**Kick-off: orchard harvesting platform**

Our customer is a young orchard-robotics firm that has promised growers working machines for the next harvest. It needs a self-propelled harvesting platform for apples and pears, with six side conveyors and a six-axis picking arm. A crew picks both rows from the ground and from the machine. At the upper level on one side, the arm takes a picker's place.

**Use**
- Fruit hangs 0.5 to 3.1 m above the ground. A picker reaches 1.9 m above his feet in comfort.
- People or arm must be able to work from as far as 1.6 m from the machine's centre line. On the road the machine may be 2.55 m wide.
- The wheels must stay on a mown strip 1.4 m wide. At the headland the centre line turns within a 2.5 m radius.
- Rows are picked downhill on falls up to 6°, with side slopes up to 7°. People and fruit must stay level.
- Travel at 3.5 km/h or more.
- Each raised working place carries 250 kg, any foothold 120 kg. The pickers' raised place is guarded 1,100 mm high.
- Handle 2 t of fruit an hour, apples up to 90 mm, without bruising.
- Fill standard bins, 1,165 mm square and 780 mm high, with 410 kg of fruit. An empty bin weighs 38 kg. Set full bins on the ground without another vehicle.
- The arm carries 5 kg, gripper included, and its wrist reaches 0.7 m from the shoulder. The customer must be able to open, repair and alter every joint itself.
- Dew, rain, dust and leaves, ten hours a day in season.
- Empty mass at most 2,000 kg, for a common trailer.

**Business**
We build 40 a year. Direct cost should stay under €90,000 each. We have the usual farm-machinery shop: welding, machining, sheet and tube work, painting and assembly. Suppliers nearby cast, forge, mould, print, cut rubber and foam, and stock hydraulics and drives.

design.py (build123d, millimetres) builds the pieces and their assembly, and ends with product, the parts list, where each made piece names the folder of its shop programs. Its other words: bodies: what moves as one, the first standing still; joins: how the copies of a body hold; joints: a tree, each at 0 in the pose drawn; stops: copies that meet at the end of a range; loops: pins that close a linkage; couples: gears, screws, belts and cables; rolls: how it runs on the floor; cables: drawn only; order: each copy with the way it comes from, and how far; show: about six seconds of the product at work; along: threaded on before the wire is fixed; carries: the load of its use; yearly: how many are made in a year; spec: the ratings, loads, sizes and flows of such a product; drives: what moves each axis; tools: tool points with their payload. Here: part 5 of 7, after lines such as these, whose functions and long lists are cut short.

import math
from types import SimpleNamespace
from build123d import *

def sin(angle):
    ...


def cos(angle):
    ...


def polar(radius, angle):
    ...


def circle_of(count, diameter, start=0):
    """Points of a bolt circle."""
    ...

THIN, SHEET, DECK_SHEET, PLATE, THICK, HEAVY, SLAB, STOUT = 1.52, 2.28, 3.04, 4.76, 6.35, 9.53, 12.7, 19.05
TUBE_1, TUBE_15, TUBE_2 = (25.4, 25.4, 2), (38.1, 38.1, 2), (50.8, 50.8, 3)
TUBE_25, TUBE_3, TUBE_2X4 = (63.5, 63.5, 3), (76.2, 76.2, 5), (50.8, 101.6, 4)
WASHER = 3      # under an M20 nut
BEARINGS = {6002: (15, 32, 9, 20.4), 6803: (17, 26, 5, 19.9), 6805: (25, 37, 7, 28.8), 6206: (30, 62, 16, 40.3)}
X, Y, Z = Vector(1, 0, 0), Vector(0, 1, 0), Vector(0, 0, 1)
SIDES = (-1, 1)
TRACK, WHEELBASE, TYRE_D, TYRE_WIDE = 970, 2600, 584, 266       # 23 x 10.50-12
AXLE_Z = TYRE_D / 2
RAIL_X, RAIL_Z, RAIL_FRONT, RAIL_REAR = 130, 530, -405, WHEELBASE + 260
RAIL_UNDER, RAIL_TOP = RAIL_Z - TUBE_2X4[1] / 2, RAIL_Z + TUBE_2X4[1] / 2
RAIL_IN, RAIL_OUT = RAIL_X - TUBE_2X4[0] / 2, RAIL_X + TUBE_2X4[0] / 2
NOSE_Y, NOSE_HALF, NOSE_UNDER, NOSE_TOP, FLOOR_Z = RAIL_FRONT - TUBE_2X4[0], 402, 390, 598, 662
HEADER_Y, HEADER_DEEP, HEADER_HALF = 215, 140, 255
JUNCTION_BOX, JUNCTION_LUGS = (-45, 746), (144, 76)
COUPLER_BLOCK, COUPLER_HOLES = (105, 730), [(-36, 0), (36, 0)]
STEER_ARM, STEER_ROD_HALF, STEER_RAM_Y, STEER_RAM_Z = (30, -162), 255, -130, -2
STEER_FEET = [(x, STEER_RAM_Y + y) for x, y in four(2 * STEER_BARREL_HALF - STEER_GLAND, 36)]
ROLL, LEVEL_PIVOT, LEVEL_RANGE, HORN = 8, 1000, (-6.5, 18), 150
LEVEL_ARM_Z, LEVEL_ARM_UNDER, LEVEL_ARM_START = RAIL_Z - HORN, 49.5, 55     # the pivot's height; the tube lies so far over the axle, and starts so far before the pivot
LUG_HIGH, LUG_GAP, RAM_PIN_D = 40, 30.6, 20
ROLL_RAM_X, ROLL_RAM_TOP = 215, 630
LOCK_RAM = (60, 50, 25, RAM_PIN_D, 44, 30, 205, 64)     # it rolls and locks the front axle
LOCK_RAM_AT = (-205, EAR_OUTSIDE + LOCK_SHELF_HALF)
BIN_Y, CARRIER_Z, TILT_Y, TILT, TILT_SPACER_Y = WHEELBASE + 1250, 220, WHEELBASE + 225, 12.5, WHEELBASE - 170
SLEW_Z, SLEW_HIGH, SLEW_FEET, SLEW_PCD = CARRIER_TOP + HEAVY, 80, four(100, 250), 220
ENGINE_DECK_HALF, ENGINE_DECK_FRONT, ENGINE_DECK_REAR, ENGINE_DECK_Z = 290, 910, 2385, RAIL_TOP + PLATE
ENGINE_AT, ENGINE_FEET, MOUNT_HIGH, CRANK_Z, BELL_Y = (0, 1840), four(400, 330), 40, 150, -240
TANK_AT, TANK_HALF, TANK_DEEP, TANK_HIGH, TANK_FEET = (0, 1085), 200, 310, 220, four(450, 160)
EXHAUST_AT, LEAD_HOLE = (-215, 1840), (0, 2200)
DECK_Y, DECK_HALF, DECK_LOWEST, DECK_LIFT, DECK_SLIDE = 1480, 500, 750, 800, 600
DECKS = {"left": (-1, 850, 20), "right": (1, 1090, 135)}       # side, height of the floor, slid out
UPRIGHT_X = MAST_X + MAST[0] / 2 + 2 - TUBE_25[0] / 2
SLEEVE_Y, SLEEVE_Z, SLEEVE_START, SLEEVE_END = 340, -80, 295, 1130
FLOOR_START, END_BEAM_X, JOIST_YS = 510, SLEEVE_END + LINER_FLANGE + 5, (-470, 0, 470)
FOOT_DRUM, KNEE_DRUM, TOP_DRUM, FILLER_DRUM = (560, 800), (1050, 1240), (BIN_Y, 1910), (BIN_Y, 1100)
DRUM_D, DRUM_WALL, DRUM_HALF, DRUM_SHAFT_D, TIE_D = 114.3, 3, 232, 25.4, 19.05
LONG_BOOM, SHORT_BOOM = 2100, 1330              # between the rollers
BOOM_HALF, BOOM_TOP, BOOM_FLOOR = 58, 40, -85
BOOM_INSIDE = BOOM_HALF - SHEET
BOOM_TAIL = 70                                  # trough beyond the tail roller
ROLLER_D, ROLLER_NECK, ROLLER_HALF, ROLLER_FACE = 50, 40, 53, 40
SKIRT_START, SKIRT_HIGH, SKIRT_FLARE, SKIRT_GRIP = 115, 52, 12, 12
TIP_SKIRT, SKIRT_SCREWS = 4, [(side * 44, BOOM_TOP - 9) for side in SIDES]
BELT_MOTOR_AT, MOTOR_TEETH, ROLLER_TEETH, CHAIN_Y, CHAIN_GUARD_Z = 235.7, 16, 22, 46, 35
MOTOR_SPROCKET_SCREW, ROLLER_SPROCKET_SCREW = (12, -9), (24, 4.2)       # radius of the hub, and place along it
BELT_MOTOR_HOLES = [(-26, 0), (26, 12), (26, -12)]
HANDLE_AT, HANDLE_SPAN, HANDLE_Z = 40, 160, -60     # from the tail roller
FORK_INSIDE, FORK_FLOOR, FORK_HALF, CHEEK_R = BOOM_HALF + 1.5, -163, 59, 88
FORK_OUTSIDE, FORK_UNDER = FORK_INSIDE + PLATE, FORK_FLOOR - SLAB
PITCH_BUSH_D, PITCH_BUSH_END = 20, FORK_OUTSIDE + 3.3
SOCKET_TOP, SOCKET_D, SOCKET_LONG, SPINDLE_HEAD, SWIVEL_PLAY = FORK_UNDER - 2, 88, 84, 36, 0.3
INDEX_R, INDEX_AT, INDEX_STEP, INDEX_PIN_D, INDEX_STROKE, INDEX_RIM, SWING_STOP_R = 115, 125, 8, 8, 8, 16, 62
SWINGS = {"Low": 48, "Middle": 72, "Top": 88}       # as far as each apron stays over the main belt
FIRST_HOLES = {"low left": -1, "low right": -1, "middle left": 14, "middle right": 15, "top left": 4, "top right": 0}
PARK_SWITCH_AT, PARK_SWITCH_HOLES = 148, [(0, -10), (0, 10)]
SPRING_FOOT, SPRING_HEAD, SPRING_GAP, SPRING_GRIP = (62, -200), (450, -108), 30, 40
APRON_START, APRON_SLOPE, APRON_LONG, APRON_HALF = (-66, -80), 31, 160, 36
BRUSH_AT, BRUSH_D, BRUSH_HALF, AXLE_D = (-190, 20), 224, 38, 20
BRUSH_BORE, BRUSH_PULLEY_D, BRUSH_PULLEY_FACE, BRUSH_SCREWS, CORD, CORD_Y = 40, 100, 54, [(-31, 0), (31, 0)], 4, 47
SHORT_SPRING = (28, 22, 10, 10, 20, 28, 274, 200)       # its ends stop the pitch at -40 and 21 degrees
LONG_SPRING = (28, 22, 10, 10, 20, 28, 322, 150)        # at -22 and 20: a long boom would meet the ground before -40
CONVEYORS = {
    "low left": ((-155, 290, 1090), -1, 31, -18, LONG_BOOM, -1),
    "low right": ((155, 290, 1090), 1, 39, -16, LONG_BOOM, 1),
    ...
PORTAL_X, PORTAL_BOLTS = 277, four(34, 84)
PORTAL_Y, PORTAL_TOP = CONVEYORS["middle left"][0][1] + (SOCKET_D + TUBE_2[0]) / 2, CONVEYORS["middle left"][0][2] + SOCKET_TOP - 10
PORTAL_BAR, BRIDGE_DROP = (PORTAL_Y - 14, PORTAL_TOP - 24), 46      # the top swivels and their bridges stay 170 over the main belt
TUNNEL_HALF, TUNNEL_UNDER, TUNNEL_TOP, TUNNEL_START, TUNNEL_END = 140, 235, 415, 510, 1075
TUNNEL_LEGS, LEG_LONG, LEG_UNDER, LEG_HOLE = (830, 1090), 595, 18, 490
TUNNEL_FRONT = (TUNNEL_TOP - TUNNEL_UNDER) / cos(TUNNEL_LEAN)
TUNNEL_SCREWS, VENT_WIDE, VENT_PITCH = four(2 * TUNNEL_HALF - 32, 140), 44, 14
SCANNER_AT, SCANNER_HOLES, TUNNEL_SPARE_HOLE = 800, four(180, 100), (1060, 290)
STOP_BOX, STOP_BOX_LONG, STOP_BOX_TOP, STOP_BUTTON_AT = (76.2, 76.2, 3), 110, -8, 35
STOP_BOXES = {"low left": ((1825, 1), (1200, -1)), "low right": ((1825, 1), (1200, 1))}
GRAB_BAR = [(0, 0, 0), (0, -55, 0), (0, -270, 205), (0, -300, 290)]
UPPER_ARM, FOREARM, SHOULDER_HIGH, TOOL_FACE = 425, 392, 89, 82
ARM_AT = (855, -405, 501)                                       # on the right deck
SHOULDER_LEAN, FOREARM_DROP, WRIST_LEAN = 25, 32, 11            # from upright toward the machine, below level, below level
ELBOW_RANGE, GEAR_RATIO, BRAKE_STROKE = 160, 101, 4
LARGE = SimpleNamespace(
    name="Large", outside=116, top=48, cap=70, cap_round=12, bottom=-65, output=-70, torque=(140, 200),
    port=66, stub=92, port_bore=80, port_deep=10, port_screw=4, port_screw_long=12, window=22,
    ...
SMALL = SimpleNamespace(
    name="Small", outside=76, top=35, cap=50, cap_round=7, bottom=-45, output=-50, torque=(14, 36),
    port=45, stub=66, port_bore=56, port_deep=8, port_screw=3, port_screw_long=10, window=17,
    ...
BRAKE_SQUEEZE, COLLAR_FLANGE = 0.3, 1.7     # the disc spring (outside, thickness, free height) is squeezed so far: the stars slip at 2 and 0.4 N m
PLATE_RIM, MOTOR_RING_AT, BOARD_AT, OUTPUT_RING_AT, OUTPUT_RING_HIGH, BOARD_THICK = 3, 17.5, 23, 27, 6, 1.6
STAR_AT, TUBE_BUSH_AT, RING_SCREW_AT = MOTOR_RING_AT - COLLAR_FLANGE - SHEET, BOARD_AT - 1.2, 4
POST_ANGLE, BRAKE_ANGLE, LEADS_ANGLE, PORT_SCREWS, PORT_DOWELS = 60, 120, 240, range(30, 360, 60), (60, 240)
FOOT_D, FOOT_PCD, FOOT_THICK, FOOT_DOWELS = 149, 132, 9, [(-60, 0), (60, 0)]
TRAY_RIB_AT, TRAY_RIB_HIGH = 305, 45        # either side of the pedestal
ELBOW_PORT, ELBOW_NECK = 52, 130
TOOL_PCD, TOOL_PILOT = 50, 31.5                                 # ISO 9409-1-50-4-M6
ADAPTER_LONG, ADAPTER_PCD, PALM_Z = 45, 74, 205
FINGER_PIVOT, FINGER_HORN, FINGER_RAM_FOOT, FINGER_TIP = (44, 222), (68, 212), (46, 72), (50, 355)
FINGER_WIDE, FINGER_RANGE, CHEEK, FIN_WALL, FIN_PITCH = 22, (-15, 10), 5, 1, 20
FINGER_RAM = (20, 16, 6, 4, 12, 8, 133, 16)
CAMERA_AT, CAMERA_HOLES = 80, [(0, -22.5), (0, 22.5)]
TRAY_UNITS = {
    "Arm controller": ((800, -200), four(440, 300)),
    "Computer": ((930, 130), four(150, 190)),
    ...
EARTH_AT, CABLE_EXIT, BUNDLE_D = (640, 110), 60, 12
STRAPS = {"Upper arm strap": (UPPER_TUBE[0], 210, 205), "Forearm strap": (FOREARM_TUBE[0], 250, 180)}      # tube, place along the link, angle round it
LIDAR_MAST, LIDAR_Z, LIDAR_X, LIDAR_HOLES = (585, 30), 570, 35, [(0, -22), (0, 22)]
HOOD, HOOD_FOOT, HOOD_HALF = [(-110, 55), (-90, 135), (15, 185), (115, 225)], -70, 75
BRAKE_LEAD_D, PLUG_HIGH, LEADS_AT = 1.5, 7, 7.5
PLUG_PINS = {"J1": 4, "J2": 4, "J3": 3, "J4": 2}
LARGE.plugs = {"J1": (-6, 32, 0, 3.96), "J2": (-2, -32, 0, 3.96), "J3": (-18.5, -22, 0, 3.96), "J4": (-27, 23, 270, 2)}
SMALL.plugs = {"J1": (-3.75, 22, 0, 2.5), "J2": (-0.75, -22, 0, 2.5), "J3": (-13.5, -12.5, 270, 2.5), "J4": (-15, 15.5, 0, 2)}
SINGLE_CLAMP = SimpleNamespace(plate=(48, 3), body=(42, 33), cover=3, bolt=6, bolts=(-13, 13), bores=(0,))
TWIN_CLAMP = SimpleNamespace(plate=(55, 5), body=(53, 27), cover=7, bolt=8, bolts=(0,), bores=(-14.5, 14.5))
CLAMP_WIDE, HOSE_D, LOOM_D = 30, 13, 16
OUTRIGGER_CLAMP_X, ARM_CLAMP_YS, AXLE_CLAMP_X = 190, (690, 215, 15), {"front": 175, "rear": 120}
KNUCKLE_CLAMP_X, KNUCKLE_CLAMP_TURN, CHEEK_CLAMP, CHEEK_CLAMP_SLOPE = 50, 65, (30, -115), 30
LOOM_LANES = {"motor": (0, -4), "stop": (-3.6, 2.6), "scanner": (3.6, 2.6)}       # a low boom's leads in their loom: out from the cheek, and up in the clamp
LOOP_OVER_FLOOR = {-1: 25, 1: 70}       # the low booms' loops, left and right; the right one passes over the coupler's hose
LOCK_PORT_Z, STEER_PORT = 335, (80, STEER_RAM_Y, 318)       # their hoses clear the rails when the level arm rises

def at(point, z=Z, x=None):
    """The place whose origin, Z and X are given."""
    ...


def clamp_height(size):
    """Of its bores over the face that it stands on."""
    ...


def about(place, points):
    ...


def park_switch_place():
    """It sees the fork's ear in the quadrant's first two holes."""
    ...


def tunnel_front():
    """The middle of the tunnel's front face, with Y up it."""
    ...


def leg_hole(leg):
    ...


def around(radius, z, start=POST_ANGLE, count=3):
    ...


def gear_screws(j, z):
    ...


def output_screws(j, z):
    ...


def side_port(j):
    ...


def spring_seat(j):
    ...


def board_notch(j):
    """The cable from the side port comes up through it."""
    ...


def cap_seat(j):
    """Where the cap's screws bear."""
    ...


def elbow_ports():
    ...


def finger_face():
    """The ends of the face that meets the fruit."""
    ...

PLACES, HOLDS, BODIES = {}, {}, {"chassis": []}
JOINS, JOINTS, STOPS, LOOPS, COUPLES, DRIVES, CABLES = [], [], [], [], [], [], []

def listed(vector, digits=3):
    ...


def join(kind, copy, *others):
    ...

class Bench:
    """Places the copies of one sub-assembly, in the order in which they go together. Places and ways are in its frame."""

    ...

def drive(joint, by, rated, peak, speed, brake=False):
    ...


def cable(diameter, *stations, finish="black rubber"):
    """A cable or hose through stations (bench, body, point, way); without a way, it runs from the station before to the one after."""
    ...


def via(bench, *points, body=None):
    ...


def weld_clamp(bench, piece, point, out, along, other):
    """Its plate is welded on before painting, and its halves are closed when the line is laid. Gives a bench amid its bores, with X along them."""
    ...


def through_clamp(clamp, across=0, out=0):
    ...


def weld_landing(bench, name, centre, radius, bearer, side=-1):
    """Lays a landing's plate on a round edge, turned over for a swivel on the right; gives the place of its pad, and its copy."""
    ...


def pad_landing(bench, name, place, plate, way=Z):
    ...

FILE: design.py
def fit_portal(machine):
    """It straddles the main belt and carries the two middle swivels, which so stay still when the filler rises."""
    portal, foot = Bench("portal", "chassis"), RAIL_TOP + SLAB
    bar = portal.put("Portal bar", Pos(0, *PORTAL_BAR))
    landing_at = weld_landing(portal, "Middle", PORTAL_BAR, TIE_D / 2, bar)
    for side, hand in zip(SIDES, ("left", "right")):
        post = portal.weld("Portal post", at((side * PORTAL_X, PORTAL_Y, PORTAL_TOP), X, -Z), bar, way=side * X)
        portal.weld("Portal foot", Pos(side * PORTAL_X, PORTAL_Y, foot), post, way=-Z)
        machine.sockets[f"middle {hand}"] = weld_socket(portal, f"middle {hand}", post)
    pad_landing(portal, "Middle", *landing_at)
    machine.mount(portal, Z, 900)
    for side in SIDES:
        machine.screws("Bolt M10x20", [(x, y, foot + HEAVY) for x, y in about((side * PORTAL_X, PORTAL_Y), PORTAL_BOLTS)], Z, 25)


def swivel_place(name, swing):
    """A conveyor's swivel frame at a swing: X along the boom, Z up."""
    head, side = CONVEYORS[name][:2]
    return Pos(*head) * Rot(0, 0, side * swing - 90)


def socket_place(name):
    return swivel_place(name, 90) * Pos(0, 0, SOCKET_TOP)


def level_of(name):
    return name.split()[0].title()


def quadrant_place(name):
    """The middle of its thickness; on the left it is turned over."""
    side = CONVEYORS[name][1]
    return swivel_place(name, FIRST_HOLES[name] + INDEX_AT) * at((0, 0, SOCKET_TOP - THICK / 2), side * Z, X)


def weld_socket(frame, name, *others):
    """Welds a conveyor's socket and quadrant into the frame that carries them."""
    socket = frame.weld("Swivel socket", socket_place(name), *others)
    return socket, frame.weld(f"{level_of(name)} quadrant", quadrant_place(name) * Pos(0, 0, -THICK / 2), socket)


def pitch_at(spring_length):
    foot, head = Vector(SPRING_FOOT), Vector(SPRING_HEAD)
    spread = math.acos((foot.dot(foot) + head.dot(head) - spring_length ** 2) / (2 * foot.length * head.length))
    return math.degrees(spread) - foot.get_angle(head)


def weld_lugs(bench, piece, other, way):
    for side in SIDES:
        bench.weld(piece, at((0, side * (SPRING_GAP + PLATE) / 2 + PLATE / 2, 0), -Y, X), other, way=way)


def build_roller(name, boom, along, way, sprocket_side=0):
    """Gives the roller and its sprocket, if it has one."""
    bench, wheel = Bench(name, boom.body, boom.frame * at((along, 0, 0), Y, -X)), None
    width = BEARINGS[6002][2]
    roller = bench.put("Belt roller", body=name)
    first = bench.bearing(6002, Pos(0, 0, -ROLLER_HALF), boom.body, name, -Z)
    bench.put("Roller axle", way=Z, travel=130)
    second = bench.bearing(6002, Pos(0, 0, ROLLER_HALF - width), boom.body, name, Z)
    for _, outer in (first, second):
        join("press", outer, roller)
    if sprocket_side:
        hub, screw = ROLLER_SPROCKET_SCREW
        wheel = bench.put("Roller sprocket", at((0, 0, sprocket_side * CHAIN_Y), sprocket_side * Z, X), travel=30, body=name, joins=("glue", roller))
        bench.screws("Set screw M4x4", [(hub, 0, sprocket_side * (CHAIN_Y + screw))], X, 10, name)
    boom.mount(bench, way, 120)
    boom.joint(name, boom.body, name, (along, 0, 0), Y)
    return roller, wheel


def build_boom(name):
    _, hand, swing, pitch, length, motor_side = CONVEYORS[name]
    size = "Long" if length == LONG_BOOM else "Short"
    boom = Bench(f"{name} boom", f"{name} boom", swivel_place(name, swing) * Rot(0, -pitch, 0))
    boom.trough = boom.put(f"{size} trough")
    handle_spots = [length - HANDLE_AT + end * HANDLE_SPAN / 2 for end in SIDES] if length == LONG_BOOM else []
    for s in handle_spots:
        boom.put("Clinch nut M6", at((s, -hand * BOOM_INSIDE, HANDLE_Z), hand * Y), travel=10, joins=("press", boom.trough))
    boom.weld(f"{size} bed", Location(), boom.trough)
    boom.weld("Chain guard", at((0, 0, CHAIN_GUARD_Z), motor_side * Z, X), boom.trough)
    boom.guard = boom.weld("Tip guard", Pos(length, 0, 0), boom.trough, way=X)
    weld_lugs(boom, "Boom lug", boom.weld("Lug pad", Location(), boom.trough, way=-Z), -Z)
    for along, side in STOP_BOXES.get(name, ()):
        fit_stop_box(boom, along, side)
    if name == "low left":
        weld_tunnel_legs(boom)

    out, shaft, (hub, screw) = motor_side * Y, f"{name} motor shaft", MOTOR_SPROCKET_SCREW
    face = at((BELT_MOTOR_AT, motor_side * BOOM_HALF, 0), out, X)
    motor = boom.unit([("Belt gearmotor", face, None), ("Belt gearmotor shaft", face, shaft)], out)
    boom.screws("Screw M5x10", [(BELT_MOTOR_AT + s, motor_side * BOOM_INSIDE, h) for s, h in BELT_MOTOR_HOLES], -out, 40)
    boom.pinion = boom.put("Motor sprocket", at((BELT_MOTOR_AT, motor_side * CHAIN_Y, 0), out, X), -out, 35, shaft)
    boom.screws("Set screw M5x8", [(BELT_MOTOR_AT + hub, motor_side * (CHAIN_Y + screw), 0)], X, 12, shaft, then=[-out * 25, Z * 150])
    boom.joint(f"{name} belt", boom.body, shaft, (BELT_MOTOR_AT, 0, 0), Y)
    drive(f"{name} belt", motor, 7, 14, 600)
    boom.head, boom.sprocket = build_roller(f"{name} head roller", boom, 0, -X, motor_side)
    boom.tail, _ = build_roller(f"{name} tail roller", boom, length, Z)
    for side in SIDES:
        boom.put("Tension block", at((length, side * BOOM_HALF, 0), side * Y, X))
        boom.screws("Bolt M8x25", [(length, side * (BOOM_HALF + SLAB), 0)], side * Y)
    boom.screws("Screw M6x45", [(length + BOOM_TAIL + DECK_SHEET, side * (BOOM_HALF + SLAB / 2), 0) for side in SIDES], X, 60)
    if handle_spots:
        boom.put("Bow handle", at((length - HANDLE_AT, -hand * BOOM_HALF, HANDLE_Z), -hand * Y, X))
        boom.screws("Screw M6x16", [(s, -hand * (BOOM_HALF + 8), HANDLE_Z) for s in handle_spots], -hand * Y)
    return boom


def fit_belts(boom, name):
    """Chain and belt go on when the pivot bolts hold the head roller, so that nothing pulls it off its holes."""
    length, motor_side = CONVEYORS[name][4:]
    size, tip = "Long" if length == LONG_BOOM else "Short", length + BOOM_TAIL + DECK_SHEET
    # Neither is wound: a connecting link closes the chain, and a rod the peg belt's lacing
    chain = boom.put("Drive chain", Pos(0, motor_side * CHAIN_Y, 0), in_place="wound")
    belt = boom.put(f"{size} peg belt", in_place="wound")
    COUPLES.append({"follows": f"{name} head roller", "drive": f"{name} belt", "between": [boom.sprocket, boom.pinion], "belt": chain})
    COUPLES.append({"follows": f"{name} tail roller", "drive": f"{name} head roller", "between": [boom.tail, boom.head], "belt": belt})
    for side in SIDES:
        edge = at(((length + BOOM_TAIL + SKIRT_START) / 2, side * (BOOM_HALF - SHEET / 2), BOOM_TOP), Z, side * X)
        boom.put(f"{size} skirt", edge, travel=40, joins=("glue", boom.trough))
    boom.put("Tip skirt", at((tip, 0, 0), X, Y), joins=("glue", boom.guard))
    boom.put("Skirt strip", at((tip + TIP_SKIRT, 0, 0), X, Y))
    boom.screws("Button screw M4x16", [(tip + TIP_SKIRT + THIN, *spot) for spot in SKIRT_SCREWS], X)
    boom.screws("Lock nut M4", [(tip - DECK_SHEET, *spot) for spot in SKIRT_SCREWS], -X, 10)


def build_fork(name):
    _, hand, swing, _, length, motor_side = CONVEYORS[name]
    fork = Bench(f"{name} conveyor", f"{name} fork", swivel_place(name, swing))
    base = fork.put("Fork base", at((0, 0, FORK_FLOOR if hand < 0 else FORK_UNDER), hand * Z, X))
    fork.spindle = fork.weld("Swivel spindle", Pos(0, 0, FORK_UNDER), base, way=-Z)
    weld_lugs(fork, "Fork lug", base, X)
    cheeks = {s: fork.weld("Low cheek" if length == LONG_BOOM else "Round cheek", at((0, s * (FORK_INSIDE + PLATE / 2) + PLATE / 2, 0), -Y, X), base) for s in SIDES}
    slope = at((APRON_START[0], 0, APRON_START[1]), (-sin(APRON_SLOPE), 0, cos(APRON_SLOPE)), (-cos(APRON_SLOPE), 0, -sin(APRON_SLOPE)))
    plate = fork.weld("Apron plate", slope, *cheeks.values(), way=Plane(slope).x_dir)
    if length == SHORT_BOOM:
        fork.weld("Brush arm", at((0, THICK / 2 - motor_side * (FORK_OUTSIDE + THICK / 2), 0), -Y, X), cheeks[-motor_side], way=-motor_side * Y)
    else:
        (s, h), along = CHEEK_CLAMP, (cos(CHEEK_CLAMP_SLOPE), 0, -sin(CHEEK_CLAMP_SLOPE))
        fork.clamp = weld_clamp(fork, "Lead clamp", (s, motor_side * FORK_OUTSIDE, h), motor_side * Y, along, cheeks[motor_side])
    fork.put("Apron", slope, Plane(slope).x_dir, joins=("glue", plate))
    fork.stop, = fork.screws("Screw M8x10", [(*polar(SWING_STOP_R, hand * INDEX_AT), FORK_UNDER)], -Z)
    seat, plunger = Pos(*polar(INDEX_R, hand * INDEX_AT), FORK_FLOOR), f"{name} plunger"
    fork.plunger = fork.unit([("Index plunger", seat, None), ("Index pin", seat, plunger)], Z, 40)
    fork.joint(plunger, fork.body, plunger, seat.position, Z, "slide", range=[0, INDEX_STROKE], holds_by="hand")
    STOPS.extend({"joint": plunger, "at": end, "between": fork.plunger} for end in (0, INDEX_STROKE))
    return fork


def fit_brush(fork, name, head_roller):
    (s, h), body, side = BRUSH_AT, f"{name} brush", -CONVEYORS[name][5]
    brush = Bench(f"{name} brush set", body, fork.frame * at((s, 0, h), side * Y))
    hub = brush.put("Brush hub")
    brush.put("Transfer brush", way=-Z)
    brush.screws("Screw M5x25", [(x, y, BRUSH_PULLEY_FACE) for x, y in BRUSH_SCREWS], Z)
    brush.put("Brush axle", way=-Z, body=fork.body)
    fork.mount(brush, Z - X, 160)
    fork.screws("Bolt M10x25", [(s, side * (FORK_OUTSIDE + THICK), h)], side * Y)
    fork.joint(body, fork.body, body, (s, 0, h), Y)
    cord = fork.put("Brush cord", Pos(0, side * CORD_Y, 0), in_place="wound")     # its ends are welded in place
    COUPLES.append({"follows": body, "drive": f"{name} head roller", "between": [hub, head_roller], "belt": cord, "crossed": True})


def build_conveyor(machine, name, carrier, socket, quadrant, swing_after, pitch_after):
    """It is finished on the bench, and then let down into its socket."""
    _, side, swing, pitch, length, _ = CONVEYORS[name]
    size, spring = ("Long", LONG_SPRING) if length == LONG_BOOM else ("Short", SHORT_SPRING)
    fork, boom, swivel = build_fork(name), build_boom(name), machine.aside(carrier, socket_place(name))
    fork.mount(boom, (cos(pitch + 30), 0, sin(pitch + 30)), 220)
    for s in SIDES:
        fork.put("Pitch bush", at((0, 0, 0), s * Y), travel=15, body=boom.body)
        fork.screws("Bolt M8x25", [(0, s * PITCH_BUSH_END, 0)], s * Y, 30, boom.body)
    boom.steps, boom.fork = fork.steps, fork
    fit_belts(boom, name)
    if name == "low left":
        fit_tunnel(boom)
    if length == SHORT_BOOM:
        fit_brush(fork, name, boom.head)
    foot = Vector(SPRING_FOOT[0], 0, SPRING_FOOT[1])
    head = (Rot(0, -pitch, 0) * Pos(SPRING_HEAD[0], 0, SPRING_HEAD[1])).position
    pair = fork.ram(f"{name} spring", f"{size} gas spring", spring, fork.body, foot, boom.body, head, Y, [Vector(30, 0, -36), Y * 400])
    for point, body in ((foot, fork.body), (head, boom.body)):
        fork.screws("Shoulder screw", [point + Y * (SPRING_GAP / 2 + PLATE)], Y, 55, body)
        fork.screws("Lock nut M8", [point + Y * (SPRING_GAP / 2 + PLATE - SPRING_GRIP)], -Y, 15, body)

    # What goes in from below comes between rail and levelling arm, or in over the main belt
    below = {"Low": [-Z * 70, -X * 83, -Z * 600], "Middle": [swivel.local(-Y * 130), X * 600],
             "Top": [swivel.local(-Y * 130), X * 260, swivel.local(-Y * 60), Z * 600]}[level_of(name)]
    for z, way in ((-BEARINGS[6206][2], Z), (-SOCKET_LONG, [-Z * 20, *below[length == SHORT_BOOM:]])):
        place = Pos(0, 0, z)
        inner, outer = swivel.unit([("Swivel bearing inner ring", place, fork.body), ("Swivel bearing outer ring", place, carrier)], way, 20)
        join("press", outer, socket)
        if z > -SOCKET_LONG:
            join("press", inner, fork.spindle)
    swivel.mount(fork, Z, 130)
    swivel.screws("Washer M20", [(0, 0, -SOCKET_LONG - SWIVEL_PLAY)], -Z, 32, fork.body, below)
    swivel.screws("Lock nut M20", [(0, 0, -SOCKET_LONG - SWIVEL_PLAY - WASHER)], -Z, 28, fork.body, below)
    if level_of(name) == "Top":
        middle = Plane(quadrant_place(name) * park_switch_place())
        boom.switch = machine.aside(carrier, at(middle.origin + Z * (THICK / 2), Z, middle.x_dir))
        boom.switch.put("Park switch", way=X, travel=60)
        boom.switch.screws("Screw M4x16", [(*spot, 11) for spot in PARK_SWITCH_HOLES], Z, 20)
    ends = [FIRST_HOLES[name] - swing + angle for angle in (0, SWINGS[level_of(name)])]
    swivel.joint(f"{name} swing", carrier, fork.body, (0, 0, 0), side * Z, range=ends, holds_by=[fork.plunger[1], quadrant], after={**swing_after, f"{name} plunger": INDEX_STROKE})
    STOPS.extend({"joint": f"{name} swing", "at": end, "between": [fork.stop, quadrant]} for end in ends)
    closed, stroke = spring[-2:]
    limits = listed([pitch_at(closed) - pitch, pitch_at(closed + stroke) - pitch], 2)
    fork.joint(f"{name} pitch", fork.body, boom.body, (0, 0, 0), -Y, range=limits, holds_by=pair, after=pitch_after)
    STOPS.extend({"joint": f"{name} pitch", "at": end, "between": pair} for end in limits)
    return boom


def stop_button_at(along, side):
    return Vector(along + STOP_BUTTON_AT, side * (BOOM_HALF + STOP_BOX[0] / 2), STOP_BOX_TOP)


def fit_stop_box(boom, along, side):
    point = stop_button_at(along, side)
    place = Pos(along, point.Y, STOP_BOX_TOP - STOP_BOX[1] / 2)
    boom.weld("Stop box end", place * Pos(STOP_BOX_LONG, 0, 0), boom.weld("Stop box", place, boom.trough, way=side * Y), way=X)
    boom.screws("Stop button", [point], Z)
    boom.put("Stop contact", Pos(point - Z * STOP_BOX[2]), [-Z * 17, -X * 100, side * Y * 300])


def weld_tunnel_legs(boom):
    plumb, under = tunnel_front().y_dir, BOOM_FLOOR - TUBE_1[1] / 2
    bearers = [boom.weld("Tunnel bearer", at((s, -TUNNEL_HALF, under), Z, Y), boom.trough, way=-Z) for s in TUNNEL_LEGS]
    legs = {side: [boom.weld("Tunnel leg", at(Vector(s, side * (TUNNEL_HALF + TUBE_1[0] / 2), under) - plumb * LEG_UNDER, Y, plumb), bearer, way=side * Y)
                   for s, bearer in zip(TUNNEL_LEGS, bearers)] for side in SIDES}
    place = at(Vector(TUNNEL_LEGS[1], -TUNNEL_HALF - TUBE_1[0], under) + plumb * (LEG_LONG - 34), plumb, Y.cross(plumb))
    bar = boom.weld("Grab bar", place, legs[-1][1], way=-Y)
    boom.put("Tube plug", place * at(GRAB_BAR[-1], Vector(GRAB_BAR[-1]) - Vector(GRAB_BAR[-2])), joins=("press", bar))


def fit_tunnel(boom):
    """Two knobs and two screws hold the hood between the legs; it comes off for cleaning."""
    hood, front = Bench("tunnel hood", boom.body, boom.frame), tunnel_front()
    roof = hood.put("Tunnel roof")
    sides = [hood.weld("Tunnel side", at((0, side * (TUNNEL_HALF - THIN / 2) + THIN / 2, 0), -Y, X), roof, way=side * Y) for side in SIDES]
    for side, wall in zip(SIDES, sides):
        for s, h in map(leg_hole, TUNNEL_LEGS):
            hood.put("Clinch nut M6", at((s, side * (TUNNEL_HALF - THIN), h), -side * Y), travel=10, joins=("press", wall))
    hood.put("Fruit scanner", Pos(SCANNER_AT, 0, TUNNEL_TOP - THIN), -Z, 200)
    hood.screws("Button screw M5x10", [(SCANNER_AT + s, y, TUNNEL_TOP) for s, y in SCANNER_HOLES], Z)
    hood.put("Tunnel cover", front.location)
    hood.screws("Button screw M4x12", [front.from_local_coords((*spot, THIN)) for spot in TUNNEL_SCREWS], front.z_dir)
    hood.screws("Lock nut M4", [front.from_local_coords((*spot, -THIN)) for spot in TUNNEL_SCREWS], -front.z_dir, 15)
    for side, wall in zip(SIDES, sides):
        hood.put("Tunnel curtain", at((0, side * (TUNNEL_HALF - THIN - 1.5) + 1.5, 0), -Y, X), -Z, 60, joins=("glue", wall))
    hood.put("Bristle strip", at(front.from_local_coords((0, -TUNNEL_FRONT / 2, -THIN - 6)), front.y_dir, front.z_dir), -front.y_dir, 30, joins=("glue", roof))
    boom.mount(hood, front.y_dir, 450)
    for side in SIDES:
        for piece, (s, h) in zip(("Screw M6x30", "Star knob"), map(leg_hole, TUNNEL_LEGS)):
            boom.screws(piece, [(s, side * (TUNNEL_HALF + TUBE_1[0]), h)], side * Y)


def screw_port(bench, j, face, body, owner):
    """The two dowels and six screws of a port; face is its plane, with Z out of the port."""
    middle, size = face.origin - face.z_dir * (j.port_deep / 2), f"{j.port_screw}x{j.port_screw_long}"
    for angle in (*PORT_DOWELS, *PORT_SCREWS):
        way = face.x_dir * cos(angle) + face.y_dir * sin(angle)
        if angle in PORT_DOWELS:
            bench.put(f"Dowel {size}", at(middle + way * (j.stub / 2 - j.port_screw_long), way), travel=14, body=body, joins=("press", owner))
        else:
            bench.screws(f"Button screw M{size}", [middle + way * (j.stub / 2)], way, 14, body)


def close_joint(joint):
    j = joint.size
    joint.put(f"{j.name} cap", travel=50)
    joint.screws(f"Screw M3x{j.cap_screw}", around(j.post_r, cap_seat(j)), Z, 50)


def build_joint(name, j, place, body, output_body, clock, moved):
    """A whole joint. Its output flange's X lies along clock; `moved` is the link that it turns."""
    joint, rotor_body, size, width = Bench(f"{name} joint", body, place), f"{name} rotor", j.name, BEARINGS[j.bearing][2]
    turned_to = at((0, 0, 0), Z, joint.local(clock))
    case = joint.put(f"{size} housing")
    spindle = Bench(f"{name} spindle", rotor_body, place)
    shaft = spindle.put(f"{size} rotor shaft")
    lower = spindle.bearing(j.bearing, Pos(0, 0, j.web_top - width), rotor_body, body, -Z)
    joint.mount(spindle, Z, 150)
    join("glue", lower[1], case)
    motor = joint.unit([(f"{size} stator", Location(), body), (f"{size} rotor", Location(), rotor_body)], Z)
    join("glue", motor[0], case)
    join("glue", motor[1], shaft)
    upper = joint.bearing(j.bearing, Pos(0, 0, j.plate), rotor_body, body, Z, 60)
    joint.put(f"{size} bearing plate", Pos(0, 0, j.plate))
    for inner, _ in (lower, upper):
        join("press", inner, shaft)
    joint.screws("Stand-off", around(j.post_r, j.plate + PLATE_RIM), Z, 60)
    seat = Pos(*polar(j.star - 2, BRAKE_ANGLE), j.plate + PLATE_RIM)
    brake = joint.unit([("Brake solenoid", seat, body), ("Brake pin", seat, f"{name} brake pin")], Z, 60)
    joint.joint(f"{name} brake", body, f"{name} brake pin", seat.position + Z * 9, Z, "slide", range=[0, BRAKE_STROKE])
    drive(f"{name} brake", brake, 2, 4, 200)
    joint.put(f"{size} brake collar", Pos(0, 0, j.plate + spring_seat(j) - COLLAR_FLANGE), body=rotor_body, joins=("glue", shaft))
    spring = joint.put(f"{size} brake spring", Pos(0, 0, j.plate + spring_seat(j)), body=rotor_body)
    star = joint.put(f"{size} brake star", Pos(0, 0, j.plate + STAR_AT), body=f"{name} star")
    joint.joint(f"{name} star", rotor_body, f"{name} star", (0, 0, j.plate + STAR_AT + SHEET / 2), Z, holds_by=[spring, star])
    joint.put(f"{size} brake collar", at((0, 0, j.plate + MOTOR_RING_AT), -Z), Z, body=rotor_body, joins=("glue", shaft))
    joint.put(f"{size} motor ring", Pos(0, 0, j.plate + MOTOR_RING_AT), body=rotor_body, joins=("glue", shaft))

    ring, gear, cam = joint.unit([(f"{size} gear ring", Location(), body), (f"{size} gear output", turned_to, output_body), (f"{size} wave generator", Location(), rotor_body)], -Z, 40)
    join("press", cam, shaft)
    joint.screws(f"Screw M{j.gear_screw}x{j.gear_screw_long}", gear_screws(j, j.gear_under), -Z)
    seal_holder = joint.put(f"{size} seal ring", way=-Z, joins=("press", case))
    joint.put(f"{size} shaft seal", Pos(0, 0, j.output + 1), -Z, joins=("press", seal_holder))
    output = Bench(f"{name} output", output_body, place * turned_to)
    flange = output.put(f"{size} output flange")
    output.put(f"{size} cable tube", way=Z, joins=("glue", flange))
    joint.mount(output, -Z, 130)
    output = joint.aside(output_body, place * turned_to)
    output.screws(f"Screw M{j.output_screw}x{j.output_screw_long}", output_screws(j, j.output + 1), -Z)
    board = joint.put(f"{size} drive board", Pos(0, 0, j.plate + BOARD_AT))
    joint.put(f"{size} tube bush", Pos(0, 0, j.plate + TUBE_BUSH_AT), joins=("press", board))
    encoder = Bench(f"{name} encoder", output_body, output.frame * Pos(0, 0, j.plate + OUTPUT_RING_AT))
    encoder.put(f"{size} output ring")
    encoder.screws("Set screw M3x4", [(j.journal / 2 + 4, 0, RING_SCREW_AT)], X, 8)
    joint.mount(encoder, Z, 60)
    joint.put(f"{size} cap gasket", Pos(0, 0, j.top), joins=("glue", case))

    fixed = output_body if moved == body else body
    elbow = 180 - (90 + SHOULDER_LEAN + FOREARM_DROP)       # how far the elbow is from folded flat
    limits = [180 - ELBOW_RANGE - elbow, 180 + ELBOW_RANGE - elbow] if name == "elbow" else [-360, 360]
    joint.joint(name, fixed, moved, (0, 0, j.collar_top), Z, range=limits)
    joint.joint(rotor_body, body, rotor_body, (0, 0, j.web_top), Z)
    COUPLES.append({"follows": rotor_body, "drive": name, "ratio": -GEAR_RATIO, "between": [cam, ring if moved == body else gear], "unit": True})
    drive(name, motor, *j.torque, 180, brake=True)
    joint.size, joint.output_body, joint.case = j, output_body, case
    return joint

def build_gripper(place):
    hand = Bench("gripper", "hand", place)
    body = hand.put("Gripper body")
    hand.put("Threaded insert", Pos(0, 0, PALM_Z), joins=("glue", body))
    hand.cup, = hand.screws("Suction cup", [(0, 0, PALM_Z)], Z)
    pivot, horn, foot, start, tip = (Vector(r, 0, z) for r, z in (FINGER_PIVOT, FINGER_HORN, FINGER_RAM_FOOT, *finger_face()))
    for k in range(4):
        name = f"finger {k + 1}"
        side = hand.aside("hand", place * Rot(0, 0, 90 * k))
        finger = side.put("Finger", way=Z, body=name)
        side.put("Finger pad", at(start, (tip - start).cross(Y), tip - start), [-X * 3, Z * 150], body=name, joins=("glue", finger))
        ram = side.ram(f"{name} ram", "Finger ram", FINGER_RAM, "hand", foot, name, horn, Y, X - 0.3 * Z, 20)
        for point, grip, length, body in ((pivot, FINGER_WIDE + 0.6 + 2 * CHEEK, 40, "hand"), (horn, FINGER_WIDE, 30, name), (foot, FINGER_RAM[5] + 0.6 + 2 * CHEEK, 25, "hand")):
            side.screws(f"Screw M4x{length}", [point + Y * (grip / 2)], Y, length + 1, body)
            side.screws("Lock nut M4", [point - Y * (grip / 2)], -Y, 10, body)
        side.joint(name, "hand", name, pivot, -Y, range=list(FINGER_RANGE))
        drive(name, ram, 1.3, 1.4, 90)      # at 3 bar
    hand.put("Depth camera", Pos(CAMERA_AT, 0, ADAPTER_LONG + 7), X)
    hand.screws("Screw M3x10", [(CAMERA_AT + x, y, ADAPTER_LONG) for x, y in CAMERA_HOLES], -Z)
    return hand


def fit_robot_tray(deck):
    stand = Bench("robot tray", deck.body, deck.frame)
    tray = stand.put("Robot tray")
    column = stand.weld("Pedestal", at((*ARM_AT[:2], THICK), Y, Z), tray)
    for side in SIDES:
        beam = stand.weld("Pedestal beam", at((ARM_AT[0] + side * TUBE_3[0] / 2, ARM_AT[1], THICK + TUBE_25[1] / 2), Z, side * X), column, tray)
        stand.weld("Tray rib", at((ARM_AT[0] + side * (TRAY_RIB_AT + THICK / 2) - THICK / 2, 0, THICK), X, Y), beam, tray)
    top = stand.weld("Pedestal plate", Pos(*ARM_AT) * Pos(0, 0, -SLAB), column)
    for x, y in about(ARM_AT[:2], FOOT_DOWELS):
        stand.put("Dowel 8x20", Pos(x, y, ARM_AT[2] - 12), travel=30, joins=("press", top))
    mast = stand.weld("Lidar mast", at((*LIDAR_MAST, THICK), Y, Z), tray)
    shelf = Pos(*LIDAR_MAST, LIDAR_Z)
    plate = stand.weld("Lidar shelf", shelf, mast)
    cheeks = [stand.weld("Hood cheek", shelf * at((0, side * (HOOD_HALF + THIN / 2) + THIN / 2, 0), -Y, X), plate, way=side * Y) for side in SIDES]
    stand.weld("Lidar hood", shelf, *cheeks)
    stand.put("Grommet", at((ARM_AT[0], ARM_AT[1] + TUBE_3[1] / 2, THICK + CABLE_EXIT), Y), travel=15, joins=("press", column))
    stand.put("Earth lug", Pos(*EARTH_AT, THICK))
    stand.screws("Screw M6x8", [(*EARTH_AT, THICK + 1.6)], Z)
    deck.mount(stand, Z, 100)
    deck.put("Lidar", shelf * Pos(LIDAR_X, 0, 0), X)
    deck.screws("Screw M5x10", [(x + LIDAR_X, y, LIDAR_Z - DECK_SHEET) for x, y in about(LIDAR_MAST, LIDAR_HOLES)], -Z)


def fit_tray_units(deck):
    for name, (place, feet) in TRAY_UNITS.items():
        deck.put(name, Pos(*place, THICK), [Z * (TRAY_RIB_HIGH + 5), X * 700] if name == "Arm controller" else Z)
        for x, y in about(place, feet):
            deck.screws("Screw M6x10", [(x, y, THICK + 4)], Z, 170)


def fit_arm(machine, deck):
    """Each joint is built and tested on the bench; then the links are plugged together from the foot out."""
    foot = (deck.frame * Pos(*ARM_AT)).position
    upper, fore = Vector(-sin(SHOULDER_LEAN), 0, cos(SHOULDER_LEAN)), Vector(cos(FOREARM_DROP), 0, -sin(FOREARM_DROP))
    tool, wrist_up = Vector(cos(WRIST_LEAN), 0, -sin(WRIST_LEAN)), Vector(sin(WRIST_LEAN), 0, cos(WRIST_LEAN))
    large_step, small_step = LARGE.port - LARGE.output, SMALL.port - SMALL.output
    base_at = foot + Z * SHOULDER_HIGH
    shoulder_at = base_at - Y * large_step
    elbow_at = shoulder_at + upper * UPPER_ARM
    fitting_at = elbow_at + Y * (ELBOW_PORT - LARGE.output)
    wrist_at = [fitting_at + fore * FOREARM]
    wrist_at += [wrist_at[0] - Y * small_step, wrist_at[0] - Y * small_step + wrist_up * small_step]
    face_at = wrist_at[2] + tool * TOOL_FACE
    joints = {name: build_joint(name, j, at(origin, cap_way, port_way), body, output_body, clock, moved) for name, j, origin, cap_way, port_way, body, output_body, clock, moved in (
        ("base", LARGE, base_at, Z, -Y, "shoulder link", deck.body, X, "shoulder link"),
        ("shoulder", LARGE, shoulder_at, -Y, upper, "upper arm", "shoulder link", Z, "upper arm"),
        ("elbow", LARGE, elbow_at, -Y, -upper, "upper arm", "forearm", fore, "forearm"),
        ("wrist 1", SMALL, wrist_at[0], Y, -fore, "forearm", "wrist 1 link", wrist_up, "wrist 1 link"),
        ("wrist 2", SMALL, wrist_at[1], -wrist_up, Y, "wrist 1 link", "wrist 2 link", tool, "wrist 2 link"),
        ("wrist 3", SMALL, wrist_at[2], -tool, -wrist_up, "wrist 2 link", "hand", wrist_up, "hand"))}
    arm = Bench("arm", deck.body)
    port_of = lambda name: Plane(joints[name].frame * side_port(joints[name].size).location)
    close_port = lambda name: screw_port(arm, joints[name].size, port_of(name), joints[name].body, joints[name].case)
    arm_foot = arm.put("Arm foot", Pos(foot))
    arm.mount(joints["base"], Z, 40)
    screw_port(arm, LARGE, Plane.XY.shift_origin((foot.X, foot.Y, 0)).offset(base_at.Z + LARGE.output), deck.body, arm_foot)
    arm.mount(joints["shoulder"], -Y, 40)
    close_port("base")
    upper_tube = arm.put("Upper arm tube", port_of("shoulder").location, body="upper arm")
    close_port("shoulder")
    arm.mount(joints["elbow"], upper, 40)
    close_port("elbow")
    arm.fitting = at(fitting_at, -Y, fore)
    fitting = arm.put("Elbow", arm.fitting, Y, 40, "forearm")
    large_port, small_port = (Plane(arm.fitting * face.location) for _, face in elbow_ports())
    screw_port(arm, LARGE, large_port, "forearm", fitting)
    forearm_tube = arm.put("Forearm tube", small_port.location, body="forearm")
    screw_port(arm, SMALL, small_port, "forearm", fitting)
    arm.mount(joints["wrist 1"], fore, 30)
    close_port("wrist 1")
    arm.mount(joints["wrist 2"], -Y, 20)
    close_port("wrist 2")
    arm.mount(joints["wrist 3"], wrist_up, 30)
    close_port("wrist 3")
    arm.flange = arm.put("Tool flange", at(face_at, -tool, wrist_up), tool, 30, "hand")
    screw_port(arm, SMALL, Plane(wrist_at[2] - tool * SMALL.output, x_dir=wrist_up, z_dir=-tool), "hand", arm.flange)
    # The bus is drawn through the joined links with its contacts crimped on, as the motors' leads were through the bearing plates;
    # the contacts then click into their plugs, and the caps go on
    for joint in joints.values():
        joint.steps = arm.steps
        close_joint(joint)

    for (name, (_, along, angle)), link, tube, body in zip(STRAPS.items(), (joints["shoulder"].frame, arm.fitting), (upper_tube, forearm_tube), ("upper arm", "forearm")):
        arm.put(name, link * at((along, 0, 0), X, (0, -sin(angle), cos(angle))), body=body, joins=("tie", tube), in_place="wound")

    hand = arm.aside("hand", at(face_at, tool, wrist_up))
    adapter = hand.put("Gripper adapter")
    hand.put("Dowel 6x14", Pos(TOOL_PCD / 2, 0, -6), travel=60, joins=("press", adapter))
    hand.screws("Screw M6x16", [(x, y, 8) for x, y in circle_of(4, TOOL_PCD, 45)], Z, 60)
    arm.gripper = build_gripper(hand.frame)
    hand.mount(arm.gripper, Z, 30)
    for x, y in circle_of(4, ADAPTER_PCD, 45):
        hand.screws("Screw M4x12", [(x, y, ADAPTER_LONG + 7)], Z, 14)
    machine.mount(arm, Z, 100)
    for x, y in circle_of(4, FOOT_PCD, 45):
        machine.screws("Screw M8x20", [foot + Vector(x, y, FOOT_THICK)], Z, 22, deck.body)
    arm.joints = joints
    return arm


def plug_middle(j, name):
    x, y, turn, pitch = j.plugs[name]
    along, across = polar(pitch * (PLUG_PINS[name] - 1) / 2, turn)
    return x + along, y + across


def up_to_plug(joint, name, side, lead, angles):
    """Round under the brake star, up the board's notch beside the bus cable, and over the board into the plug."""
    j = joint.size
    board, (x, y), notch = j.plate + BOARD_AT + BOARD_THICK, plug_middle(j, name), (j.post_r + 1.2, side * (board_notch(j)[1] - lead / 2))
    return via(joint, *[(*polar(j.stator / 2 - 4, angle), j.plate + LEADS_AT) for angle in angles], (j.post_r - 0.5, side * 5.5, j.plate + STAR_AT - 1)) + [
        (joint, joint.body, point, way) for point, way in (((*notch, board - 1), Z), ((notch[0] - 2, side * 5, board + 6), (-0.5, side * 0.3, 1)),
                                                          ((j.post_r / 3, side * j.post_r / 2, board + PLUG_HIGH + 7), -X), ((x, y, board + PLUG_HIGH), -Z), ((x, y, board), -Z))]


def through_tube(joint):
    """From the first plug over the top and down the cable tube, to the output's face."""
    j = joint.size
    board, (x, y) = j.plate + BOARD_AT + BOARD_THICK, plug_middle(j, "J1")
    return [(joint, joint.body, (x, y, board), Z), (joint, joint.body, (x, y, board + PLUG_HIGH), Z), (joint, joint.body, (x / 2, y / 2, board + PLUG_HIGH + 10), (-x, -y, 0)),
            (joint, joint.output_body, (0, 0, board + PLUG_HIGH), -Z), (joint, joint.output_body, (0, 0, j.output + 1), -Z)]


def through_port(joint):
    """From the second plug down the board's notch and out of the side port."""
    j = joint.size
    board, (x, y), notch = j.plate + BOARD_AT + BOARD_THICK, plug_middle(j, "J2"), j.post_r + 0.5
    stations = [((x, y, board), Z), ((x, y, board + PLUG_HIGH), Z), (((x + notch) / 2 - 1, y / 2 + 1, board + PLUG_HIGH + 9), (notch - x, -y, 0)), ((notch, (j.motor_lead - BRAKE_LEAD_D) / 2, board), -Z),
                ((j.port - j.port_deep - 2, 0, 11), (0.45, 0, -1)), ((j.port + 1, 0, 0), X)]
    return [(joint, joint.body, point, way) for point, way in stations]


def backward(stations):
    return [(bench, body, point, -Vector(way)) for bench, body, point, way in stations[::-1]]


def under_strap(link, name):
    tube, along, angle = STRAPS[name]
    across, up = polar((tube + BUNDLE_D) / 2 + 0.2, angle + 90)
    return [(link, link.body, (along + end * 12, across, up), X) for end in SIDES]


def arm_cables(arm, deck):
    base, shoulder, elbow, wrist_1, wrist_2, wrist_3 = arm.joints.values()
    x, y, top = ARM_AT
    down_the_pedestal = [(deck, deck.body, (x, y, THICK + 110), -Z), (deck, deck.body, (x, y + 28, THICK + CABLE_EXIT), Y), (deck, deck.body, (x, y + 71, THICK + CABLE_EXIT), Y)]
    cable(LARGE.bus, *through_tube(base), *down_the_pedestal)
    cable(LARGE.bus, *through_port(base), *backward(through_tube(shoulder))[1:])
    cable(LARGE.bus, *through_port(shoulder), *backward(through_port(elbow)))
    fitting = arm.aside("forearm", arm.fitting)
    cable(SMALL.bus, *through_tube(elbow), (fitting, "forearm", (0, 0, 25), -Z), (fitting, "forearm", (25, 0, 0), X), *backward(through_port(wrist_1)))
    cable(SMALL.bus, *through_tube(wrist_1), *backward(through_port(wrist_2))[1:])
    cable(SMALL.bus, *through_tube(wrist_2), *backward(through_port(wrist_3))[1:])
    hand, inlet, air = arm.gripper, ADAPTER_LONG + 37, "#dfe3ea plastic"
    fork = (-25, -78, 65)       # where the bundle splits into the camera's lead, the fingers' air and the suction line
    service_loop = (335, 45, -160), (350, 45, -270), (410, 90, -320), (450, 145, -250), (435, 170, -110)       # 700 long, for the three wrists
    bundle = [*via(deck, (810, 260, 260), (810, 0, 470), (x, y + 130, top - 20)), *via(base, (-85, 0, -20), (-60, -20, 95)),
              *via(shoulder, (110, 24, -50)), *under_strap(shoulder, "Upper arm strap"), *via(shoulder, (290, 24, -48), (375, 68, -80)),
              *via(fitting, (-45, -35, -20), (-5, -10, -58), (70, 0, -48)), *under_strap(fitting, "Forearm strap"), *via(fitting, (320, 45, -60), *service_loop),
              *via(hand, (20, -110, 0), fork)]
    cable(BUNDLE_D, *via(deck, (810, 310, 140)), *bundle, finish=air)
    # The camera's lead runs in one length from the computer, inside the bundle's sleeve
    cable(4, *via(deck, (905, 212, 45), (900, 250, 60), (850, 270, 160)), *bundle, *via(hand, (20, -82, 72), (68, -70, 68), (CAMERA_AT, -45, ADAPTER_LONG + 20)))
    cable(6, *via(hand, fork, (-45, -45, inlet), (-20, -20, inlet), (-3, -3, inlet + 30)), (hand, "hand", (0, 0, PALM_Z - 14), Z), finish=air)
    port_r, port_side, port_z = FINGER_RAM_FOOT[0] + 4, FINGER_RAM[0] / 2, FINGER_RAM_FOOT[1] + 26
    cable(4, *via(hand, fork, (-28, -62, port_z - 4), (-port_side, -port_r, port_z)), finish=air)
    for turn in (270, 0, 90):       # from each finger's cylinder to the next
        side = hand.aside("hand", hand.frame * Rot(0, 0, turn))
        cable(4, (side, "hand", (port_r, port_side, port_z), Y), (side, "hand", (port_side, port_r, port_z), -X), finish=air)
    for joint in arm.joints.values():
        j = joint.size
        hole, coil = polar(j.stator / 2 - 4, LEADS_ANGLE), Vector(polar(j.star - 2, BRAKE_ANGLE)) + Vector(polar(5.5, BRAKE_ANGLE - 90))
        cable(j.motor_lead, *[(joint, joint.body, (*hole, j.plate + z), Z) for z in (-3, 1)], *up_to_plug(joint, "J3", -1, j.motor_lead, (270, 300, 325)), finish="#b3261e plastic")
        cable(BRAKE_LEAD_D, *via(joint, (coil.X, coil.Y, j.plate + LEADS_AT)), *up_to_plug(joint, "J4", 1, BRAKE_LEAD_D, (85, 60, 35)), finish="#b3261e plastic")


def to_carriage(machine, deck, lane):
    """Up the portal's post to the middle of the deck's lift, then in a hanging loop that is long enough for all of it."""
    side, x, y = deck.side, PORTAL_X + 36 + 6 * lane, PORTAL_Y + 18 - 24 * lane
    top = DECK_LOWEST + DECK_LIFT / 2 - 140
    end = deck.carriage.frame.position.Z - 140
    return via(machine, (side * x, y, 700), (side * x, y, top - 60), (side * (x + 10 + 20 * lane), y + 50, top), (side * (x + 15 + 22 * lane), 950, top - 80),
               (side * (x + 20 + 22 * lane), 1020, (top + end - 0.6 * DECK_LIFT) / 2))


def to_deck(machine, deck, lane=1):
    """On along the front sleeve to the middle of the slide, and in a second loop to the deck's inner beam."""
    y, start = -deck.side * (SLEEVE_Y + 28 + 18 * lane), FLOOR_START + 20
    middle, end = start + DECK_SLIDE / 2, start + (deck.frame.position - deck.carriage.frame.position).length
    sag = math.sqrt((0.35 * DECK_SLIDE) ** 2 - ((middle - end) / 2) ** 2)
    return to_carriage(machine, deck, lane) + via(deck.carriage, (390, y - deck.side * 8, -135), (480, y, -95), (middle - 40, y, -95), (middle + 10, y - deck.side * 12, -150),
                                                  ((middle + end) / 2, y - deck.side * 30, -95 - sag)) + via(deck, (start, y - deck.side * 30, -85), (start - 38, y - deck.side * 25, -28))


def along_level_arm(machine, side, lane, clamps=len(ARM_CLAMP_YS)):
    """From the outrigger's clamp in a slack bow past the pivot's end, and on along the arm, where lane 1 is the upper one and -1 the lower"""
    apart = lane * TWIN_CLAMP.bores[1]
    stations = via(machine, (side * 60 - 45, 1385 - apart, 390 + apart / 2), (side * (OUTRIGGER_CLAMP_X - 30 + apart), 1320 + apart, 440)) + through_clamp(HOLDS["outrigger", side], -side * apart)
    stations += via(machine, (side * (155 + apart), LEVEL_PIVOT, LEVEL_ARM_Z - 25 + apart / 2))
    return stations + [station for clamp in HOLDS["level arm", side][:clamps] for station in through_clamp(clamp, -side * apart)]


def to_wheel_motor(machine, name, side):
    """Onto the axle near its centre pin, from its clamp in a free bow round the kingpin to the knuckle's, and down inside the rim"""
    place, side = (Pos(0, 0, AXLE_Z), side) if name == "front" else (Pos(0, WHEELBASE, AXLE_Z) * Rot(0, 0, 180), -side)
    axle, knuckle = machine.aside(f"{name} axle", place), HOLDS[f"{name} knuckle", side]
    on = lambda body, *line: [(axle, body, (side * x, y, z), (side * a, b, c)) for (x, y, z), (a, b, c) in line]
    stations = through_clamp(HOLDS[axle.body, side])
    if name == "front":
        stations = on(axle.body, ((70, -67, 39), (0.55, 0, -0.85))) + stations + on(axle.body, ((250, -72, 3), (0.77, -0.57, 0.22)))
    else:
        stations += on(axle.body, ((160, -105, 72), (0.75, -0.65, 0.1)))
    stations += through_clamp(knuckle)
    return stations + on(knuckle.body, ((374, 58, 102), (0.15, 1, -0.05)), ((378, 102, 76), (0, 0.5, -0.85)), ((378, 101, 25), (0, -0.5, -0.85)), ((378, 52, 0), (0, -1, 0)))


def lay_hoses(machine, belt, decks):
    """Twin hoses from the valve bank and the pump, down through the engine deck."""
    chassis = lambda *points: via(machine, *points)
    on = lambda body, *points: via(machine, *points, body=body)
    rearward = lambda x: chassis((x, 1750, 420), (x, 2100, 420))
    over_the_axle = lambda side: rearward(side * 30) + chassis((side * 120, WHEELBASE - 160, 415), (side * 135, WHEELBASE, 410))
    # Each run, and whether a position sensor's lead is tied to it
    runs = [(chassis((0, 1300, 440)) + on("level ram barrel", (0, 1210, 455), (0, 1200, 490)), True),
            (along_level_arm(machine, 1, 1) + [(machine, "level arm", (60, -50, 420), -Y), (machine, "front axle", STEER_PORT, (0, 0.3, -1))], True),
            (along_level_arm(machine, -1, 1, clamps=2) + [(machine, "level arm", (-74, 128, 395), (-0.35, -0.6, -0.7)),
                                                          (machine, "lock ram barrel", (LOCK_RAM_AT[0] + LOCK_RAM[0] / 2, LOCK_RAM_AT[1], LOCK_PORT_Z), (-1, 0, 0.3))], True),
            (chassis((200, 1300, 420), (222, 950, 450), (230, 893, 560), (255, 905, 680), (275, 970, 780))
             + via(belt, (262, 975, 930), (275, 1250, 1130), (275, 1760, 1310), (275, 2150, 1345), (275, 2600, 1490), (275, 3200, 1640), (295, 3550, 1790), (295, BIN_Y - 50, TOP_DRUM[1])), False)]
    for side, hand in zip(SIDES, ("left", "right")):
        ram_z = DECKS[hand][1] + SLEEVE_Z - TUBE_25[1] / 2 - LUG_HIGH
        runs += [(along_level_arm(machine, side, -1) + to_wheel_motor(machine, "front", side), False),
                 (chassis((side * 200, 1340, 420), (side * 255, 1100, 440), (side * 322, 910, 520)) + to_carriage(machine, decks[hand], 0)
                  + on(f"{hand} slide ram barrel", (side * 385, 1090, ram_z - 35), (side * 440, 1200, ram_z), (side * 470, 1380, ram_z), (side * 475, DECK_Y - 25, ram_z)), True),
                 (chassis((side * 180, DECK_Y, 400)) + on(f"{hand} lift ram barrel", (side * 290, DECK_Y, 370), (side * (UPRIGHT_X - 25), DECK_Y, 370)), True)]
    for side in SIDES:
        runs.append((rearward(side * 60) + chassis((side * 125, 2340, 325)) + to_wheel_motor(machine, "rear", side), False))
    runs += [(rearward(45) + on("roll ram barrel", (ROLL_RAM_X - 20, WHEELBASE - 130, 440), (ROLL_RAM_X, WHEELBASE - 40, 440)), True),
             (over_the_axle(-1) + on("rear axle", (-115, WHEELBASE + 95, 385), (STEER_FEET[0][0], WHEELBASE - STEER_RAM_Y, 320)), True),
             (rearward(-15) + chassis((-60, TILT_SPACER_Y, 440), (-78, TILT_SPACER_Y + 65, 500)) + on("tilt ram barrel", (-75, 2560, 545), (-35, 2600, RAIL_Z)), True),
             (chassis((15, 1750, 430), (15, 2080, 470), (15, LEAD_HOLE[1] + 5, RAIL_TOP), (15, 2300, 715)) + on("filler ram barrel", (5, 2390, 745), (0, 2445, 735)), True),
             (over_the_axle(1) + chassis((130, TILT_Y - 90, 405), (125, TILT_Y + 5, 440), (115, TILT_Y + 90, 425))       # a slack bow over the carrier's pivot
              + on("carrier", (105, TILT_Y + 135, 350), (85, TILT_Y + 200, 295), (65, TILT_Y + 300, 284), (70, BIN_Y - 480, 284), (160, BIN_Y - 350, 312), (175, BIN_Y - 280, SLEW_Z + 37)), True)]
    for k, (run, sensed) in enumerate(runs):
        y, x, z = 1400 + 7.5 * k, 22 * (k % 2) - 50, ENGINE_DECK_Z + 45 + 22 * (k % 2)
        cable(HOSE_D, *chassis((-163, y, z), (x - 45, y, z), (x, y, RAIL_Z), (x, y, 455)), *run)
        if sensed:
            # It passes over the cover of each clamp
            beside_it = [(bench, body, Vector(point) + ((math.copysign(6, point[0]), 0, 7) if bench is machine else (0, 0, 24)), *way) for bench, body, point, *way in run[:-1]]
            cable(5, *chassis((-163, y, ENGINE_DECK_Z + 24), (-100, y, ENGINE_DECK_Z + 22), (-70, y, RAIL_Z), (-64, y, 462)), *beside_it, run[-1])
    pump_z = ENGINE_DECK_Z + MOUNT_HIGH + CRANK_Z
    cable(26, *chassis((0, TANK_AT[1] + TANK_DEEP / 2 + 14, ENGINE_DECK_Z + 60), (0, 1320, ENGINE_DECK_Z + 75), (0, 1350, pump_z - 50)))
    cable(18, *chassis((-62, 1460, pump_z), (-115, 1460, pump_z - 25), (-163, 1460, pump_z - 65)))
    for d, y in ((16, 1345), (8, 1375)):        # the working pump's pressure line and its load-sensing line
        cable(d, *chassis((-44, y, pump_z), (-110, y, pump_z - 25), (-163, y, pump_z - 65)))
    cable(18, *chassis((-205, 1308, 700), (-170, 1272, 740), (100, 1272, 750), (215, 1275, 720), (222, 1305, 700)))
    cable(18, *chassis((222, 1330, ENGINE_DECK_Z + 260), (200, 1290, 880), (130, 1230, 850), (110, 1213, 834)))
    # The lagged exhaust goes down outside the rail and ends on the robot's side; leads and hoses pass it between the rails
    x, y = EXHAUST_AT
    cable(44, *chassis((x + 25, y, 882), (x, y, 790), (x, y, 600), (x, y, 400), (x + 70, y + 25, 272), (60, y + 70, 255), (280, y + 170, 255)), finish="steel")
    cable(8, *chassis((120, 2125, 640), (112, 2090, 680), (100, 2050, 740)))
    x, z = COUPLER_BLOCK
    cable(14, *chassis((x + 17, HEADER_Y - 72, z), (x + 20, HEADER_Y - 150, z - 8), (170, -70, FLOOR_Z + 12), (215, -290, FLOOR_Z + 9), (235, NOSE_Y - 8, NOSE_TOP + 10),
                       (280, NOSE_Y - 14, 470), (350, NOSE_Y - 12, NOSE_UNDER - 4), (330, RAIL_FRONT, NOSE_UNDER - 10), (200, -330, RAIL_UNDER - 20), (RAIL_OUT, -300, RAIL_Z)))


def low_loom(machine, boom, side, lead):
    """From the ties under the motor in a bow over the pitch bolt to the fork's clamp, and from there in a hanging loop to the junction box."""
    (out, up), (box_x, box_z) = LOOM_LANES[lead], JUNCTION_BOX
    y, across = side * (FORK_OUTSIDE + clamp_height(SINGLE_CLAMP) + out), (Z - Y).normalized()
    bow = [(boom, 410, -73, -X), (boom, 300, -39, -X), (boom, 170, -36, Vector(-1, 0, 0.15)), (boom, 0, 0, Vector(-0.8, 0, -0.6)), (boom.fork, -28, -55, Vector(0.2, 0, -1))]
    loop = [((side * 205, 35, FLOOR_Z + LOOP_OVER_FLOOR[side]), -side * X), ((box_x + side * 60, 155, box_z + 20), Vector(-side * 0.7, 0.6, 0.35))]
    return [*[(bench, bench.body, Vector(s, y, h) + way.cross(Y) * up, way) for bench, s, h, way in bow], *through_clamp(boom.fork.clamp, -side * up, out),
            *[(machine, machine.body, Vector(point) + across * up + across.cross(way) * (side * out), way) for point, way in loop]]
